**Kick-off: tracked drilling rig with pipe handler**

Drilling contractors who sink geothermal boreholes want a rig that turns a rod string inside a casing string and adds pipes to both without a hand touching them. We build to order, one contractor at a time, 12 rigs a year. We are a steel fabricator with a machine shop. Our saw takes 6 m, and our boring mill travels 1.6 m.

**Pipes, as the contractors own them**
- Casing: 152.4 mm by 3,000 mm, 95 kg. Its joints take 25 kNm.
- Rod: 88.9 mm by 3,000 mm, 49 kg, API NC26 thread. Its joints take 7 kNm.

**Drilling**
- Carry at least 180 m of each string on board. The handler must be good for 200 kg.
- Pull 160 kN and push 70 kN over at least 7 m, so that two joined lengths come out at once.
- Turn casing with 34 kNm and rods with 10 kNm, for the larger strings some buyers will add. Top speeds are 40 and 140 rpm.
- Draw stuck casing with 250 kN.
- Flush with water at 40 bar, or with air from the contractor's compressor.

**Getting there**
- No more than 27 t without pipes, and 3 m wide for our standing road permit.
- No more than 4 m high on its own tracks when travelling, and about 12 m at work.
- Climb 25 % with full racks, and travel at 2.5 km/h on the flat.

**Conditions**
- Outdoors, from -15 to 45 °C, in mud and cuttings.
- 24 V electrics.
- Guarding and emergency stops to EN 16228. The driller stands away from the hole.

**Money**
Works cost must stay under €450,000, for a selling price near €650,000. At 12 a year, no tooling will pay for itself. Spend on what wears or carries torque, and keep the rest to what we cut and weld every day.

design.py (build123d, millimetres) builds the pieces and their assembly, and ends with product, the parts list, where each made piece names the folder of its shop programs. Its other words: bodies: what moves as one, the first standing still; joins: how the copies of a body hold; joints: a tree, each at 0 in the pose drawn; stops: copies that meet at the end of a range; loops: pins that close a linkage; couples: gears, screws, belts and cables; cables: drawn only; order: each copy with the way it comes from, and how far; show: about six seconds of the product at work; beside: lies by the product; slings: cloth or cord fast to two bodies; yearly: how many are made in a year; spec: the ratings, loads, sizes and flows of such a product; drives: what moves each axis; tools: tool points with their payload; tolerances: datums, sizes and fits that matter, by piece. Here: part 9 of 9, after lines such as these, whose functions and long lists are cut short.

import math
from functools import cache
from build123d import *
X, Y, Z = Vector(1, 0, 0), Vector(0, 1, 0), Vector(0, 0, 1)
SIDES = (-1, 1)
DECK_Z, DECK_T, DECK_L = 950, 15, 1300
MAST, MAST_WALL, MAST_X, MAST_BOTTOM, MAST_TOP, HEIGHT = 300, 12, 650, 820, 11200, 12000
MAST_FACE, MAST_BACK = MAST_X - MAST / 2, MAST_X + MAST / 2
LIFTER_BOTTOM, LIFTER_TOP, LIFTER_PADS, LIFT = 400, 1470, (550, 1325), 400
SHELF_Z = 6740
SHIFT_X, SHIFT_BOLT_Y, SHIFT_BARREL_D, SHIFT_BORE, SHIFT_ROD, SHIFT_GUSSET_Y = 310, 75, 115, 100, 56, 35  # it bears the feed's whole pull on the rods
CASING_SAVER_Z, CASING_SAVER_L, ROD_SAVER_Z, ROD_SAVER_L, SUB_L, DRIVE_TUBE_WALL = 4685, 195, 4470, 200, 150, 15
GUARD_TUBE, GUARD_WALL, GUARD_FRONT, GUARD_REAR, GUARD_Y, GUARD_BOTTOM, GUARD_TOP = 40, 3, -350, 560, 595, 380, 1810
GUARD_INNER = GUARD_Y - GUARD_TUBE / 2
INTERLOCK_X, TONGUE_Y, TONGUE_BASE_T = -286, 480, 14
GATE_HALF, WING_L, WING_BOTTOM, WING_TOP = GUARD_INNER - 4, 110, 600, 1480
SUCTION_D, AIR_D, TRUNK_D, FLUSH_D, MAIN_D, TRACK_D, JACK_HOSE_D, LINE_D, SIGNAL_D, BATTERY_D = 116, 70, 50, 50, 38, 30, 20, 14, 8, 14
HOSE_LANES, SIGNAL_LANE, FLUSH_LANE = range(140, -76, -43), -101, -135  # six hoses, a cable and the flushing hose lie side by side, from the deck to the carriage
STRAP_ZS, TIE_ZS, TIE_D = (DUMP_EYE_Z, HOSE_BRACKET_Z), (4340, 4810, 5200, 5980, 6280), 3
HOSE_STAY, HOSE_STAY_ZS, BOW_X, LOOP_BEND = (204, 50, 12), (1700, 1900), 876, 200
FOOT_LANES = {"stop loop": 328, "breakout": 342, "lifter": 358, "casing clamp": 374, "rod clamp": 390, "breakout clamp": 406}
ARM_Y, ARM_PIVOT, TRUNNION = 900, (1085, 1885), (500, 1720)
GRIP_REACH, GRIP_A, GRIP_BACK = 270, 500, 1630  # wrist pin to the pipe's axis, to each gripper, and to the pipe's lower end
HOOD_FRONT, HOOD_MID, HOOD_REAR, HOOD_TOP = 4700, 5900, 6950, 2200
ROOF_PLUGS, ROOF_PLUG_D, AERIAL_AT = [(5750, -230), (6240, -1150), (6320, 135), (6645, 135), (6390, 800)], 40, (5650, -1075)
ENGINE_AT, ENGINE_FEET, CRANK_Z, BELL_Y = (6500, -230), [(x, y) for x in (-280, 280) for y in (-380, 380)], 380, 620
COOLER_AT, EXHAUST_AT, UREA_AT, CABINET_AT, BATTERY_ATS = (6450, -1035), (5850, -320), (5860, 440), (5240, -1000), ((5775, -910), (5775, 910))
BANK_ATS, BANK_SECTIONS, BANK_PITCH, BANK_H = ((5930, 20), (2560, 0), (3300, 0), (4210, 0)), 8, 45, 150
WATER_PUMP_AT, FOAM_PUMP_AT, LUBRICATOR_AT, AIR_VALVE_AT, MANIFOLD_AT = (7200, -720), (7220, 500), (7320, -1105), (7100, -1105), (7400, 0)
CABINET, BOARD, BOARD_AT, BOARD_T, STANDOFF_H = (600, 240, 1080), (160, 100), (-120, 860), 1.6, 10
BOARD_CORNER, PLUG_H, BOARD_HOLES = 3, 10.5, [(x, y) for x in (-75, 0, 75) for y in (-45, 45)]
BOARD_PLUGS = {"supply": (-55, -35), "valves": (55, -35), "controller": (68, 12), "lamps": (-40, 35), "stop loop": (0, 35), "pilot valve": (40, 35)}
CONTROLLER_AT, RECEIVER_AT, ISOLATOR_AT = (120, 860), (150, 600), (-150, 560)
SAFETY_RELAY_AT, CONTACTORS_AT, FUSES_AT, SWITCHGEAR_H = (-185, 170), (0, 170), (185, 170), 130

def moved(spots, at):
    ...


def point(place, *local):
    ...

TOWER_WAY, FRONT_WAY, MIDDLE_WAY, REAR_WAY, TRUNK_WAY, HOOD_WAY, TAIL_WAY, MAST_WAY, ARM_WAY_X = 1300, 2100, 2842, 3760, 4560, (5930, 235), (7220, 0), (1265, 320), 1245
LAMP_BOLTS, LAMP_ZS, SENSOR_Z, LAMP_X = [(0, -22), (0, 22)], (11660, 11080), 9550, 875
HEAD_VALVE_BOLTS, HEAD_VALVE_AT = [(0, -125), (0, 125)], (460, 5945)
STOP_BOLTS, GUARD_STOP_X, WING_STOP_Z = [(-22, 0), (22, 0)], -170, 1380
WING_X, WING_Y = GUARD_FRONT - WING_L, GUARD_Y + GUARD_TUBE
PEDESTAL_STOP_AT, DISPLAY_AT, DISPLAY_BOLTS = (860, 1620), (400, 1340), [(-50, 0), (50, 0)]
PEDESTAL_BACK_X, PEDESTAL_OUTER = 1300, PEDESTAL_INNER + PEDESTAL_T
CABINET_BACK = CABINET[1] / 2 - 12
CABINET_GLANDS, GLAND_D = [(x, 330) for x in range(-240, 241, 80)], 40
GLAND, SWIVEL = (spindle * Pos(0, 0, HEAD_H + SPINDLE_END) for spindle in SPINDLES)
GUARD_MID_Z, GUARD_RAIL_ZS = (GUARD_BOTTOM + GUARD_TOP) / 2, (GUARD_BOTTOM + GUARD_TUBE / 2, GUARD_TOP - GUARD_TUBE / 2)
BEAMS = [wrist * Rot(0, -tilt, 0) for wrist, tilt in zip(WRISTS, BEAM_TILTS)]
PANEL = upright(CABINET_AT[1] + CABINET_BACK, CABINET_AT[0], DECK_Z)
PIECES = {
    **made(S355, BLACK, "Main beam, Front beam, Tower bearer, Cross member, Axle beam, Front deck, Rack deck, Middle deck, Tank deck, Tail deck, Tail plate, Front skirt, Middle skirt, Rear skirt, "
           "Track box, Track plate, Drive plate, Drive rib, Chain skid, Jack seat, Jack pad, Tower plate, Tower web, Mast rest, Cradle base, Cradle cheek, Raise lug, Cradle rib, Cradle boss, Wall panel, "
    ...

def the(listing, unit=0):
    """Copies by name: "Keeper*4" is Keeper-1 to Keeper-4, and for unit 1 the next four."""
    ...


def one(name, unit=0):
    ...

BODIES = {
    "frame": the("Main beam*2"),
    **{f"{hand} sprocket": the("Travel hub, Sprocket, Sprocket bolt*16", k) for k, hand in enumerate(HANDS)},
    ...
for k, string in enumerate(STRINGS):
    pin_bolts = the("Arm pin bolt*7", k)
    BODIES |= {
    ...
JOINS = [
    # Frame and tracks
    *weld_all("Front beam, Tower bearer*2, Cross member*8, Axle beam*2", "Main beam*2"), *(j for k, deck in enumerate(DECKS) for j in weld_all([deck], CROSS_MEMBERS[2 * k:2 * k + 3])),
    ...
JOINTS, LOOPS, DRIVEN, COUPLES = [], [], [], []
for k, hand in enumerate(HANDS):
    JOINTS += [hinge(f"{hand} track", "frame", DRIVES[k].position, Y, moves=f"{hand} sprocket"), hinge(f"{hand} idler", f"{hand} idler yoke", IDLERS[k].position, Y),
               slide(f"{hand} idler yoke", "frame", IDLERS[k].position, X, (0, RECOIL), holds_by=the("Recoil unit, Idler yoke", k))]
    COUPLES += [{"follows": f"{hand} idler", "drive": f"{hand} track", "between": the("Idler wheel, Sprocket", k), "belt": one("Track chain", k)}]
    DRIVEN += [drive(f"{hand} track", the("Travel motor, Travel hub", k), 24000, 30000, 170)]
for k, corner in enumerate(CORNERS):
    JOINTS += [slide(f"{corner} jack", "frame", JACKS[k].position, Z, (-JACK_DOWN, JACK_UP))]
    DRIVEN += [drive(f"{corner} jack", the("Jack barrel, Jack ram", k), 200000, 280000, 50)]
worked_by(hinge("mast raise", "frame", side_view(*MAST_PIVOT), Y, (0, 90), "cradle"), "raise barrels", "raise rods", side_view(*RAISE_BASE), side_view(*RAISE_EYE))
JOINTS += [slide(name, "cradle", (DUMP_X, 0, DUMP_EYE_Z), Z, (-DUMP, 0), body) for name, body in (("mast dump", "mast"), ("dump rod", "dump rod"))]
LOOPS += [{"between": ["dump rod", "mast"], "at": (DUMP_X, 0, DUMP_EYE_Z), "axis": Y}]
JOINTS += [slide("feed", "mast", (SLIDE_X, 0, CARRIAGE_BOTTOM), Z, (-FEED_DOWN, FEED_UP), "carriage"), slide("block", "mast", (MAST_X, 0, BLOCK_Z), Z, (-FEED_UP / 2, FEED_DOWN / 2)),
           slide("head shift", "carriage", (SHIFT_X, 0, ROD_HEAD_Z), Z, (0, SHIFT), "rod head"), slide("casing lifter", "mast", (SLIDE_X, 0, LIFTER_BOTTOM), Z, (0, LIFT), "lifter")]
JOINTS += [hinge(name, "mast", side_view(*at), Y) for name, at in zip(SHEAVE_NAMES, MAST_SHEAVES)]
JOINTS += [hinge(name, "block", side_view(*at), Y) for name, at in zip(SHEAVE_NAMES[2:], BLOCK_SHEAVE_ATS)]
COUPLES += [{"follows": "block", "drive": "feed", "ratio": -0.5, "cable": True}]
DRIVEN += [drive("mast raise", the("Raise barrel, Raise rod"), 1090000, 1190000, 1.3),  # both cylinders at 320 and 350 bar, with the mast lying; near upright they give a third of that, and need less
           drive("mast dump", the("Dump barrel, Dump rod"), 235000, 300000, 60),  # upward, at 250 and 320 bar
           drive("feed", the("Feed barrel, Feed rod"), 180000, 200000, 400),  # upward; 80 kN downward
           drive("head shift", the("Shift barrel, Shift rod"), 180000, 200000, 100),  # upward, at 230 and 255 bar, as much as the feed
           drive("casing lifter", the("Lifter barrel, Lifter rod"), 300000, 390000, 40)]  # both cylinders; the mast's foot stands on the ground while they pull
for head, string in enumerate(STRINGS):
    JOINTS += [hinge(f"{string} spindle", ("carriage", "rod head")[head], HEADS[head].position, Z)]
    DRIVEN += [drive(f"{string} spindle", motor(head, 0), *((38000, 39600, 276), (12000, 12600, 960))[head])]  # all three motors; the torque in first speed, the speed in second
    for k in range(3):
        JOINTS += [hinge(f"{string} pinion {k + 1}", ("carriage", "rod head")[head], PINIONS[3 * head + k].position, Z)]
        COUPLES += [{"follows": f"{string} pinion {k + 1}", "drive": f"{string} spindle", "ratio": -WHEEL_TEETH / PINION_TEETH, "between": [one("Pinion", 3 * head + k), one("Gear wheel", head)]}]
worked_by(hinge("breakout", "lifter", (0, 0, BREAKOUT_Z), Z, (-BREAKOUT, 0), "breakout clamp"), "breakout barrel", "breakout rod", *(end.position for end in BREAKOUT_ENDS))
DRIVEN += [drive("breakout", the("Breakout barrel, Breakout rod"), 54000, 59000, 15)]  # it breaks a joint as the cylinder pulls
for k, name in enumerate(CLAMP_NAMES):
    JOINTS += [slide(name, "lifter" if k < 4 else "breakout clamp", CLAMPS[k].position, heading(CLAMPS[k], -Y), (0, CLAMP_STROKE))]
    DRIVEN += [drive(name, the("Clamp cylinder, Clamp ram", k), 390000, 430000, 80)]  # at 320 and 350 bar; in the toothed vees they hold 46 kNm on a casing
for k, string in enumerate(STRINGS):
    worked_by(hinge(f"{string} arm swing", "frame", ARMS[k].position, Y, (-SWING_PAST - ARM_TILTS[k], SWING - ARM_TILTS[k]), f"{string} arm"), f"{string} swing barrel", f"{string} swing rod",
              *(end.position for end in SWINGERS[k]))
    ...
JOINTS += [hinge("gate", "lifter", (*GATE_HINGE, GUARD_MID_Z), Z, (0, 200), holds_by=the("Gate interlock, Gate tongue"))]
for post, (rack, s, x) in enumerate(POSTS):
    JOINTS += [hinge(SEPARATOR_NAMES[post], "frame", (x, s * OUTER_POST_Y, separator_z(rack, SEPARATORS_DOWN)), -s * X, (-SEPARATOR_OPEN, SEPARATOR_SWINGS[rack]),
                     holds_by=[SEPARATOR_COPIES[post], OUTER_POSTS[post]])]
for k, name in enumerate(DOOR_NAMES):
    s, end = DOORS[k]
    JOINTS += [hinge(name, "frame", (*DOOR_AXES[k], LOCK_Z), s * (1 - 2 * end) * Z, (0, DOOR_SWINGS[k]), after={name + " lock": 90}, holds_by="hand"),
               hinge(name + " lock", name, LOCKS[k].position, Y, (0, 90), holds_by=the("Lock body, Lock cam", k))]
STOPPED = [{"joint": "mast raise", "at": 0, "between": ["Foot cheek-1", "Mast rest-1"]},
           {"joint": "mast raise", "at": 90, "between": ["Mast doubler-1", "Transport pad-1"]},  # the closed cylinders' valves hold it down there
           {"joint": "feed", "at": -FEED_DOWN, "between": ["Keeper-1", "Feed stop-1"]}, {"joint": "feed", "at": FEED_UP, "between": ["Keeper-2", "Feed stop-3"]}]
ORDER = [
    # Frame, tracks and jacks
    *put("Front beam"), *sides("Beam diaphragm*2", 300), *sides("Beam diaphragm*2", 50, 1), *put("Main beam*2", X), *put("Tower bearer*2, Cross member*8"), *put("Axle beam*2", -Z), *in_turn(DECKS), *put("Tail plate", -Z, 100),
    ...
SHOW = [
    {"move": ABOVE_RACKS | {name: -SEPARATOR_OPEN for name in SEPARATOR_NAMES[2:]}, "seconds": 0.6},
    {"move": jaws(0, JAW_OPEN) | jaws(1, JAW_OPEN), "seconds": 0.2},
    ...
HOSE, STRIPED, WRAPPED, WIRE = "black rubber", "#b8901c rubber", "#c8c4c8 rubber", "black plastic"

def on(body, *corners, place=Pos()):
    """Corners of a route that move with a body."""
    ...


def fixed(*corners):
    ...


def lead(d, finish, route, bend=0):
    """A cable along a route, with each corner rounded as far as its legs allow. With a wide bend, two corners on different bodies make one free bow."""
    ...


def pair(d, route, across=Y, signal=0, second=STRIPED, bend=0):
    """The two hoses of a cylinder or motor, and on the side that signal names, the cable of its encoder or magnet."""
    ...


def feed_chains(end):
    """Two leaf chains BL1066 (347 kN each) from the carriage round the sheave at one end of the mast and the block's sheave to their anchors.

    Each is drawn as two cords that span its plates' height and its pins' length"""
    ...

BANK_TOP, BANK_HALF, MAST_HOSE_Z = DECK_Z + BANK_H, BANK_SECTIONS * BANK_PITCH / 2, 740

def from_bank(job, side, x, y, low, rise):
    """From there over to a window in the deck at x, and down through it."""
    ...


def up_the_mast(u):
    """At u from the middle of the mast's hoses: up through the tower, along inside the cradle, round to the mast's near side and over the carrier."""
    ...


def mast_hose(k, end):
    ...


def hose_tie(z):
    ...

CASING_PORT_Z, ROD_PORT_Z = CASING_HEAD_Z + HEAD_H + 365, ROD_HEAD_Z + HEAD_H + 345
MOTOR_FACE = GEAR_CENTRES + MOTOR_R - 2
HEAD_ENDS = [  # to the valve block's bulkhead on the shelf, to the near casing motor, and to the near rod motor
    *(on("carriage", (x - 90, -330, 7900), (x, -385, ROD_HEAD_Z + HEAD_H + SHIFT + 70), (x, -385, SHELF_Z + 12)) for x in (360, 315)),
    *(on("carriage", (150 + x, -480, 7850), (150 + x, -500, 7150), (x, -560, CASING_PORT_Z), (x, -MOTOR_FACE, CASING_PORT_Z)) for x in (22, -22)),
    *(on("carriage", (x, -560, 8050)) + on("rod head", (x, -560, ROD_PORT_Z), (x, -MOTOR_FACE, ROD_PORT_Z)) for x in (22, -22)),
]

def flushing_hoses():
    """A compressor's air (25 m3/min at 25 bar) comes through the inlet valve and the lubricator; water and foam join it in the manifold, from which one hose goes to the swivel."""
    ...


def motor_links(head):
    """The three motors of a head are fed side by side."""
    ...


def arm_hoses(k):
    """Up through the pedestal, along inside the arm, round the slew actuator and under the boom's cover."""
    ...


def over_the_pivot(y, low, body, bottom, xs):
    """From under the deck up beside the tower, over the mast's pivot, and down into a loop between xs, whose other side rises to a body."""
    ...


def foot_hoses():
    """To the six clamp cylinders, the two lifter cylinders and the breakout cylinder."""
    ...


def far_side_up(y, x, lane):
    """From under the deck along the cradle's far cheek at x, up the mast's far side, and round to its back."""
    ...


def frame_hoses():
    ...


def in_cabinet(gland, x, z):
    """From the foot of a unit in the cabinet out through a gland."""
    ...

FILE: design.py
def wiring():
    (near_x, near_y), (far_x, far_y), terminal = (BATTERY_ATS[0][0] + 50, BATTERY_ATS[0][1]), (BATTERY_ATS[1][0] + 50, BATTERY_ATS[1][1]), DECK_Z + 260
    back, isolator_foot = CABINET_AT[1] + CABINET_BACK, ISOLATOR_AT[1] - 75
    wires = lead(BATTERY_D, "red plastic", in_cabinet(0, ISOLATOR_AT[0] - 30, isolator_foot) + fixed((5640, back + 100, 1280), (near_x, near_y - 140, 1400), (near_x, near_y - 140, terminal)))
    wires += lead(BATTERY_D, "red plastic", in_cabinet(1, ISOLATOR_AT[0] + 30, isolator_foot) + fixed((5900, back + 120, 1350), (6150, -600, 1420), (6200, -420, 1420), (ENGINE_AT[0] - 190, -420, 1420)))
    wires += lead(BATTERY_D, WIRE, fixed((near_x, near_y + 140, terminal), (near_x, near_y + 140, 1800), (5635, -600, 1800), (5635, 600, 1800), (far_x, far_y - 140, 1800), (far_x, far_y - 140, terminal)))
    wires += lead(BATTERY_D, WIRE, fixed((far_x, far_y + 140, terminal), (far_x, far_y + 140, 2000), (6230, 200, 2000), (6230, 200, 1350), (ENGINE_AT[0] - 190, 200, 1350)))

    def panel(*corners):
        return on("frame", *corners, place=PANEL)

    def from_plug(job, rise, pole=0):
        (x, z), = moved([BOARD_PLUGS[job]], BOARD_AT)
        return panel((x + 2.5 * pole, z, STANDOFF_H + BOARD_T + PLUG_H), (x + 2.5 * pole, z, rise))

    def from_board(job, j, gland, pole=0):
        level, at = CABINET_GLANDS[gland][1], CABINET_GLANDS[gland][0] + 10 * (j % 3) - 10
        return from_plug(job, 110, pole) + panel((at, 600, 110), (at, level, 110), (at, level, -130 - 7 * j))

    def top_of(unit, dx):
        """From the top of a unit in the lowest row, up and out in front of all the others."""
        x, z = unit[0] + dx, unit[1] + SWITCHGEAR_H / 2
        return panel((x, z, 30), (x, z + 30, 30), (x, z + 60, 140))

    def from_switchgear(unit, dx, j, gland):
        at, level = CABINET_GLANDS[gland][0] + 10 * (j % 3) - 10, CABINET_GLANDS[gland][1]
        return top_of(unit, dx) + panel((at, level, 100), (at, level, -130 - 7 * j))

    wires += lead(SIGNAL_D, "red plastic", panel((ISOLATOR_AT[0], isolator_foot, 30), (ISOLATOR_AT[0], isolator_foot - 30, 30), (ISOLATOR_AT[0], 420, 140)) + top_of(FUSES_AT, -50)[::-1])
    wires += lead(SIGNAL_D, WIRE, from_switchgear(FUSES_AT, 50, 1, 6) + fixed((5900, back + 140, 1380), (6150, -600, 1450), (6200, -380, 1450), (ENGINE_AT[0] - 190, -380, 1450)))  # minus
    for z, colour in ((35, "red plastic"), (-35, "red plastic")):  # to the contactors, and back to the banks' fuses
        wires += lead(SIGNAL_D, colour, panel((FUSES_AT[0] - 58, FUSES_AT[1] + z, 35), (CONTACTORS_AT[0] + 58, FUSES_AT[1] + z, 35)))
    wires += lead(SIGNAL_D, WIRE, panel((SAFETY_RELAY_AT[0] + 58, FUSES_AT[1] + 35, 35), (CONTACTORS_AT[0] - 58, FUSES_AT[1] + 35, 35)))  # their coils and mirror contacts
    wires += lead(4, "red plastic", top_of(FUSES_AT, -40) + top_of(SAFETY_RELAY_AT, 40)[::-1])
    for pole, colour in zip(SIDES, ("red plastic", WIRE)):  # the board's supply and its return
        wires += lead(4, colour, from_plug("supply", 140, pole) + top_of(FUSES_AT, 3 * pole - 28)[::-1])
    for job in ("controller", "valves"):
        z = BOARD_AT[1] + BOARD_PLUGS[job][1]
        wires += lead(SIGNAL_D, WIRE, from_plug(job, 75) + panel((0, z, 75), (35, z, 25), (CONTROLLER_AT[0] - 58, z, 25)))
    wires += lead(SIGNAL_D, WIRE, panel((CONTROLLER_AT[0], CONTROLLER_AT[1] - 100, 25), (CONTROLLER_AT[0], RECEIVER_AT[1] + 65, 25)))

    wires += lead(4, WIRE, from_plug("stop loop", 140, 1) + panel((ISOLATOR_AT[0] + 45, ISOLATOR_AT[1], 140)) + top_of(SAFETY_RELAY_AT, 0)[::-1])
    wires += lead(4, WIRE, panel((RECEIVER_AT[0] - 58, RECEIVER_AT[1], 40), (30, RECEIVER_AT[1], 40), (0, 500, 140)) + top_of(SAFETY_RELAY_AT, 20)[::-1])
    (x, z), (at, level) = moved([(35, 80)], RECEIVER_AT)[0], CABINET_GLANDS[6]
    wires += lead(6, WIRE, panel((x, z, 35), (x, z + 35, 35), (at, z, 110), (at, level, 110), (at, level, -90))
                  + fixed((5600, back + 90, 1400), (5600, back + 90, 2080), (*AERIAL_AT, 2080), (*AERIAL_AT, HOOD_TOP - 22)))  # coaxial

    def from_controller(j, gland):
        x, level, at = CONTROLLER_AT[0] - 50 + 10 * j, CABINET_GLANDS[gland][1], CABINET_GLANDS[gland][0] + 10 * (j % 3) - 10
        return panel((x, CONTROLLER_AT[1] - 100, 40), (x, 720, 40), (x, 680, 125), (at, level, 125), (at, level, -130 - 7 * j))

    def under_the_deck(j, route):
        y = HOOD_WAY[1] + 55
        return route + fixed((5640, back + 130 + 7 * j, 1280), (5640, y - 60, 1280 + 10 * j), (5860 + 10 * j, y, 1180), (5860 + 10 * j, y, 810), (5400, 380 - 10 * j, 810))

    wires += lead(SIGNAL_D, WIRE, from_controller(0, 3) + fixed((5680, back + 130, 1280), (5780, -580, 1280), (6130, -580, 1280), (6200, -330, 1280), (ENGINE_AT[0] - 190, -330, 1280)))  # engine
    for j, route in enumerate((from_controller(1, 3), from_board("pilot valve", 2, 3), from_switchgear(FUSES_AT, 0, 3, 5))):
        y = BANK_ATS[0][1] - 40 - 10 * j
        wires += lead(SIGNAL_D, WIRE, route + fixed((5650, back + 140 + 10 * j, 1280), (5650, y, 1250), (5690, y, 1050), (BANK_ATS[0][0] - BANK_HALF, y, 1050)))
    for bank, window in ((1, MIDDLE_WAY), (2, MIDDLE_WAY), (3, TRUNK_WAY)):  # to each of the other banks its CAN cable and its supply
        s = 1 if BANK_ATS[bank][0] > window else -1
        for j, route, z in ((8 + bank, from_controller(8 + bank, 4), 1015), (11 + bank, from_switchgear(FUSES_AT, 10 * bank, 11 + bank, 5), 1000)):
            wires += lead(SIGNAL_D, WIRE, under_the_deck(j, route) + fixed((window + 260, 380 - 10 * j, 810), (window + 20 * s, 120, 810), (window + 20 * s, 120, z), (window + 75 * s, 60, z),
                                                                           (BANK_ATS[bank][0] - BANK_HALF * s, 60, z)))
    wires += lead(SIGNAL_D, WIRE, fixed((BANK_ATS[0][0] + BANK_HALF, 60, 1080), (6150, 60, 1080), (6150, 930, 1150), (6985, 930, 1150), (6985, AIR_VALVE_AT[1], 1150), (AIR_VALVE_AT[0] - 60, AIR_VALVE_AT[1], 1150)))
    for j, z in enumerate((*LAMP_ZS, SENSOR_Z)):  # lamps and inclinometer
        route = under_the_deck(4 + j, from_board("lamps", 4 + j, 2, SIDES[j]) if j < 2 else from_controller(4 + j, 2)) + far_side_up(345 - 10 * j, 982 + 10 * j, -60 - 10 * j)
        wires += lead(SIGNAL_D, WIRE, route + on("mast", (MAST_BACK + 22, -60 - 10 * j, z - 400), (LAMP_X, -172, z - 150), (LAMP_X, -172, z - (45 if j == 2 else 35))))
    pedestal = -ARM_Y - PEDESTAL_OUTER
    for j, (route, end) in enumerate(((from_controller(7, 4), ((560, pedestal - 60, 1150), (DISPLAY_AT[0], pedestal - 60, 1130), (DISPLAY_AT[0], pedestal - 60, DISPLAY_AT[1] - 115))),
                                      (from_switchgear(SAFETY_RELAY_AT, -30, 8, 1),
                                       ((PEDESTAL_STOP_AT[0], pedestal - 25, 1400), (PEDESTAL_STOP_AT[0], pedestal - 25, PEDESTAL_STOP_AT[1] - 38))))):
        y = -ARM_Y + 50 + 10 * j
        wires += lead(SIGNAL_D, WIRE, under_the_deck(7 + j, route) + fixed((1540, 310 - 10 * j, 810), (1540, -350, 900), (ARM_WAY_X, -740, 915), (ARM_WAY_X, y, 915), (ARM_WAY_X, y, 1060), (990, y, 1060),
                                                                           (990 - 10 * j, pedestal - 25, 1060), (960, pedestal - 25, 1370), *end))
    lane, way, rail = -FOOT_LANES["stop loop"], -ARM_Y + 50, (GUARD_INNER - 25, GUARD_RAIL_ZS[1])  # on from the pedestal's button to those of the guard
    wires += lead(SIGNAL_D, WIRE, fixed((PEDESTAL_STOP_AT[0] - 38, pedestal - 25, PEDESTAL_STOP_AT[1]), (770, pedestal - 25, PEDESTAL_STOP_AT[1]), (770, pedestal - 25, 1480), (970, pedestal - 25, 1340),
                                        (970, pedestal - 25, 1075), (970, way, 1075), (ARM_WAY_X - 25, way, 1075), (ARM_WAY_X - 25, way, 870), (ARM_WAY_X - 25, -640, 870))
                  + over_the_pivot(lane, 870, "lifter", 1100, (975, 797))
                  + on("lifter", (797, lane, 1620), (520, -290, 1620), (402, -240, LIFTER_TOP + 15), (402, 240, LIFTER_TOP + 15), (515, rail[0], LIFTER_TOP + 15), (515, *rail), (GUARD_STOP_X + 38, *rail)), LOOP_BEND)
    wires += lead(SIGNAL_D, WIRE, on("lifter", (GUARD_STOP_X, GUARD_INNER - 25, GUARD_RAIL_ZS[1] + 38), (GUARD_STOP_X, GUARD_INNER - 25, 1865), (-250, WING_Y, 1850), (GUARD_FRONT, WING_Y - 10, 1780),
                                     (GUARD_FRONT, WING_Y - 10, WING_TOP + 15), (WING_X - 45, WING_Y, WING_TOP + 15),
                                     (WING_X - 45, WING_Y, WING_STOP_Z + 38)))
    return wires + lead(SIGNAL_D, WIRE, on("lifter", *((x, GUARD_INNER - 25, GUARD_RAIL_ZS[1]) for x in (GUARD_STOP_X - 38, INTERLOCK_X + 30))))


def carriage_hoses():
    """From the shelf's bulkhead to the valve block, from there to the shift cylinder and the speed pickups, and the block's cable from the mast's bundle."""
    x, z = HEAD_VALVE_AT
    hoses = pair(TRACK_D, on("carriage", (338, -385, SHELF_Z), (338, -385, 6600), (x + 30, -350, 6250), (x + 30, -350, z + 100)), X)
    hoses += pair(LINE_D, on("carriage", (x - 10, -290, z + 100), (x - 10, -290, 6160), (x - 10, -365, 6300), (x - 30, -365, 6650), (220, -365, 6650), (220, -200, 6650), (SHIFT_X, -130, 6650), (SHIFT_X, -SHIFT_BARREL_D / 2, 6650)), X)
    for head, (body, port_z) in enumerate((("carriage", CASING_PORT_Z), ("rod head", ROD_PORT_Z))):
        y = -470 - 12 * head
        hoses += lead(SIGNAL_D, WIRE, on("carriage", (x + 60, y + 140, z + 100), (x + 60, y + 140, 6150), (x + 20, y, 6300), (200, y, 6600))
                      + on(body, (60, y, port_z - 160), (0, -420, port_z - 50), (0, -MOTOR_FACE, port_z - 50)))
    route = from_bank("shift", -58, FRONT_WAY + 60, SIGNAL_LANE, MAST_HOSE_Z, 60) + up_the_mast(SIGNAL_LANE)
    return hoses + lead(SIGNAL_D, WIRE, route + on("carriage", (400, -480, 7600), (x + 130, -480, 6700), (x + 80, -330, 6200), (x + 80, -330, z + 100)), LOOP_BEND)


# Electrics. One rail of 24 V: two batteries in series and the engine's alternator (100 A), minus on the engine block and the frame.
#   Batteries -> isolator -> starter, 50 mm2. Isolator -> 60 A fuse -> fuse block, 10 mm2; 45 A at most. From the fuse block:
#     15 A -> valve board J1, 2.5 mm2. J4 feeds the controller (3 A) and ends its CAN bus; J5 switches both lamps (2.5 A), J6 the pilot valve in bank 1 (1 A);
#       its relay K1, held through J2 by the safety relay, tells the controller on J3 that the valves are live, and feeds the pilot valve.
#     2 A -> safety relay. Its two channels run through the pedestal, guard and wing buttons, the gate's interlock and the receiver's two stop relays.
#     40 A -> two contactors in series -> four fuses of 10 A -> a 2.5 mm2 cable to each bank. The safety relay holds both contactors, and doesn't reset if either has stuck.
#       Any open contact drops them and the pilot valve, so all spools centre, the lock valves shut and the tracks' brakes close. The magnets hold without current.
#   Controller -> one five-core cable each (24 V for electronics, CAN) to the engine, the four valve banks, the display and the inclinometer. Receiver -> coaxial cable -> roof aerial.
#   A bank draws 1.2 A for each spool that is out, four at most at a time. Bank 1 also switches the air valve (1 A). Bank 4 drives each pipe magnet (a pulse of 4 A) or its swivel (3 A), one at a time.
#   Each stroke or angle encoder has a cable along its hoses to its bank's CAN module; the speed pickups of the heads go to the head valve block, whose cable runs with the mast's hoses.
#   The controller releases the gate's interlock through two more cores of the stop loop's cable; they aren't drawn apart
CABLES = [*feed_chains(0), *feed_chains(1), *(hose for k, end in enumerate(HEAD_ENDS) for hose in mast_hose(k, end)), *flushing_hoses(), *(tie for z in TIE_ZS for tie in hose_tie(z)), *motor_links(0), *motor_links(1), *carriage_hoses(),
          *arm_hoses(0), *arm_hoses(1), *foot_hoses(), *frame_hoses(), *wiring()]

product = {
    "name": "Crawler drilling rig with double rotary head and two pipe handling arms",
    "yearly": 12,
    "pieces": PIECES,
    "bodies": BODIES,
    "joins": JOINS,
    "joints": JOINTS,
    "stops": STOPPED,
    "loops": LOOPS,
    "couples": COUPLES,
    "slings": [["Hose carrier-1", "carriage", "mast"]],  # it rolls over its arch as the carriage moves
    "drives": DRIVEN,
    "tools": [*({"on": one("Gripper beam", k), "at": point(beam, GRIP_REACH, 0, 0), "payload_kg": 200} for k, beam in enumerate(BEAMS)),
              {"on": "Casing saver-1", "at": (0, 0, CASING_SAVER_Z), "payload_kg": 6300}, {"on": "Rod saver-1", "at": (0, 0, ROD_SAVER_Z), "payload_kg": 3300}],
    "cables": CABLES,
    "order": ORDER,
    "show": SHOW,
    "beside": the("Tripod, Console"),
    "tolerances": {"together": [["Anchor block", "Foot cheek"], ["Anchor block", "Crown cheek"], ["Spindle", "Casing adapter"], ["Spindle", "Rod flange"], ["Head wall", "Head lid"], ["Head base", "Head lid"],
                                ["Casing adapter", "Casing flange"]]},
    "spec": {"size": [None, None, HEIGHT], "volts": 24, "grams": 24220000,
             "use": "vehicle, outdoor", "celsius": [-15, 45],
             "flows": [{"of": "water", "bar": 40, "in": point(SWIVEL, 0, 0, 240), "out": (0, 0, ROD_SAVER_Z + 10), "bore": 38}]},
}
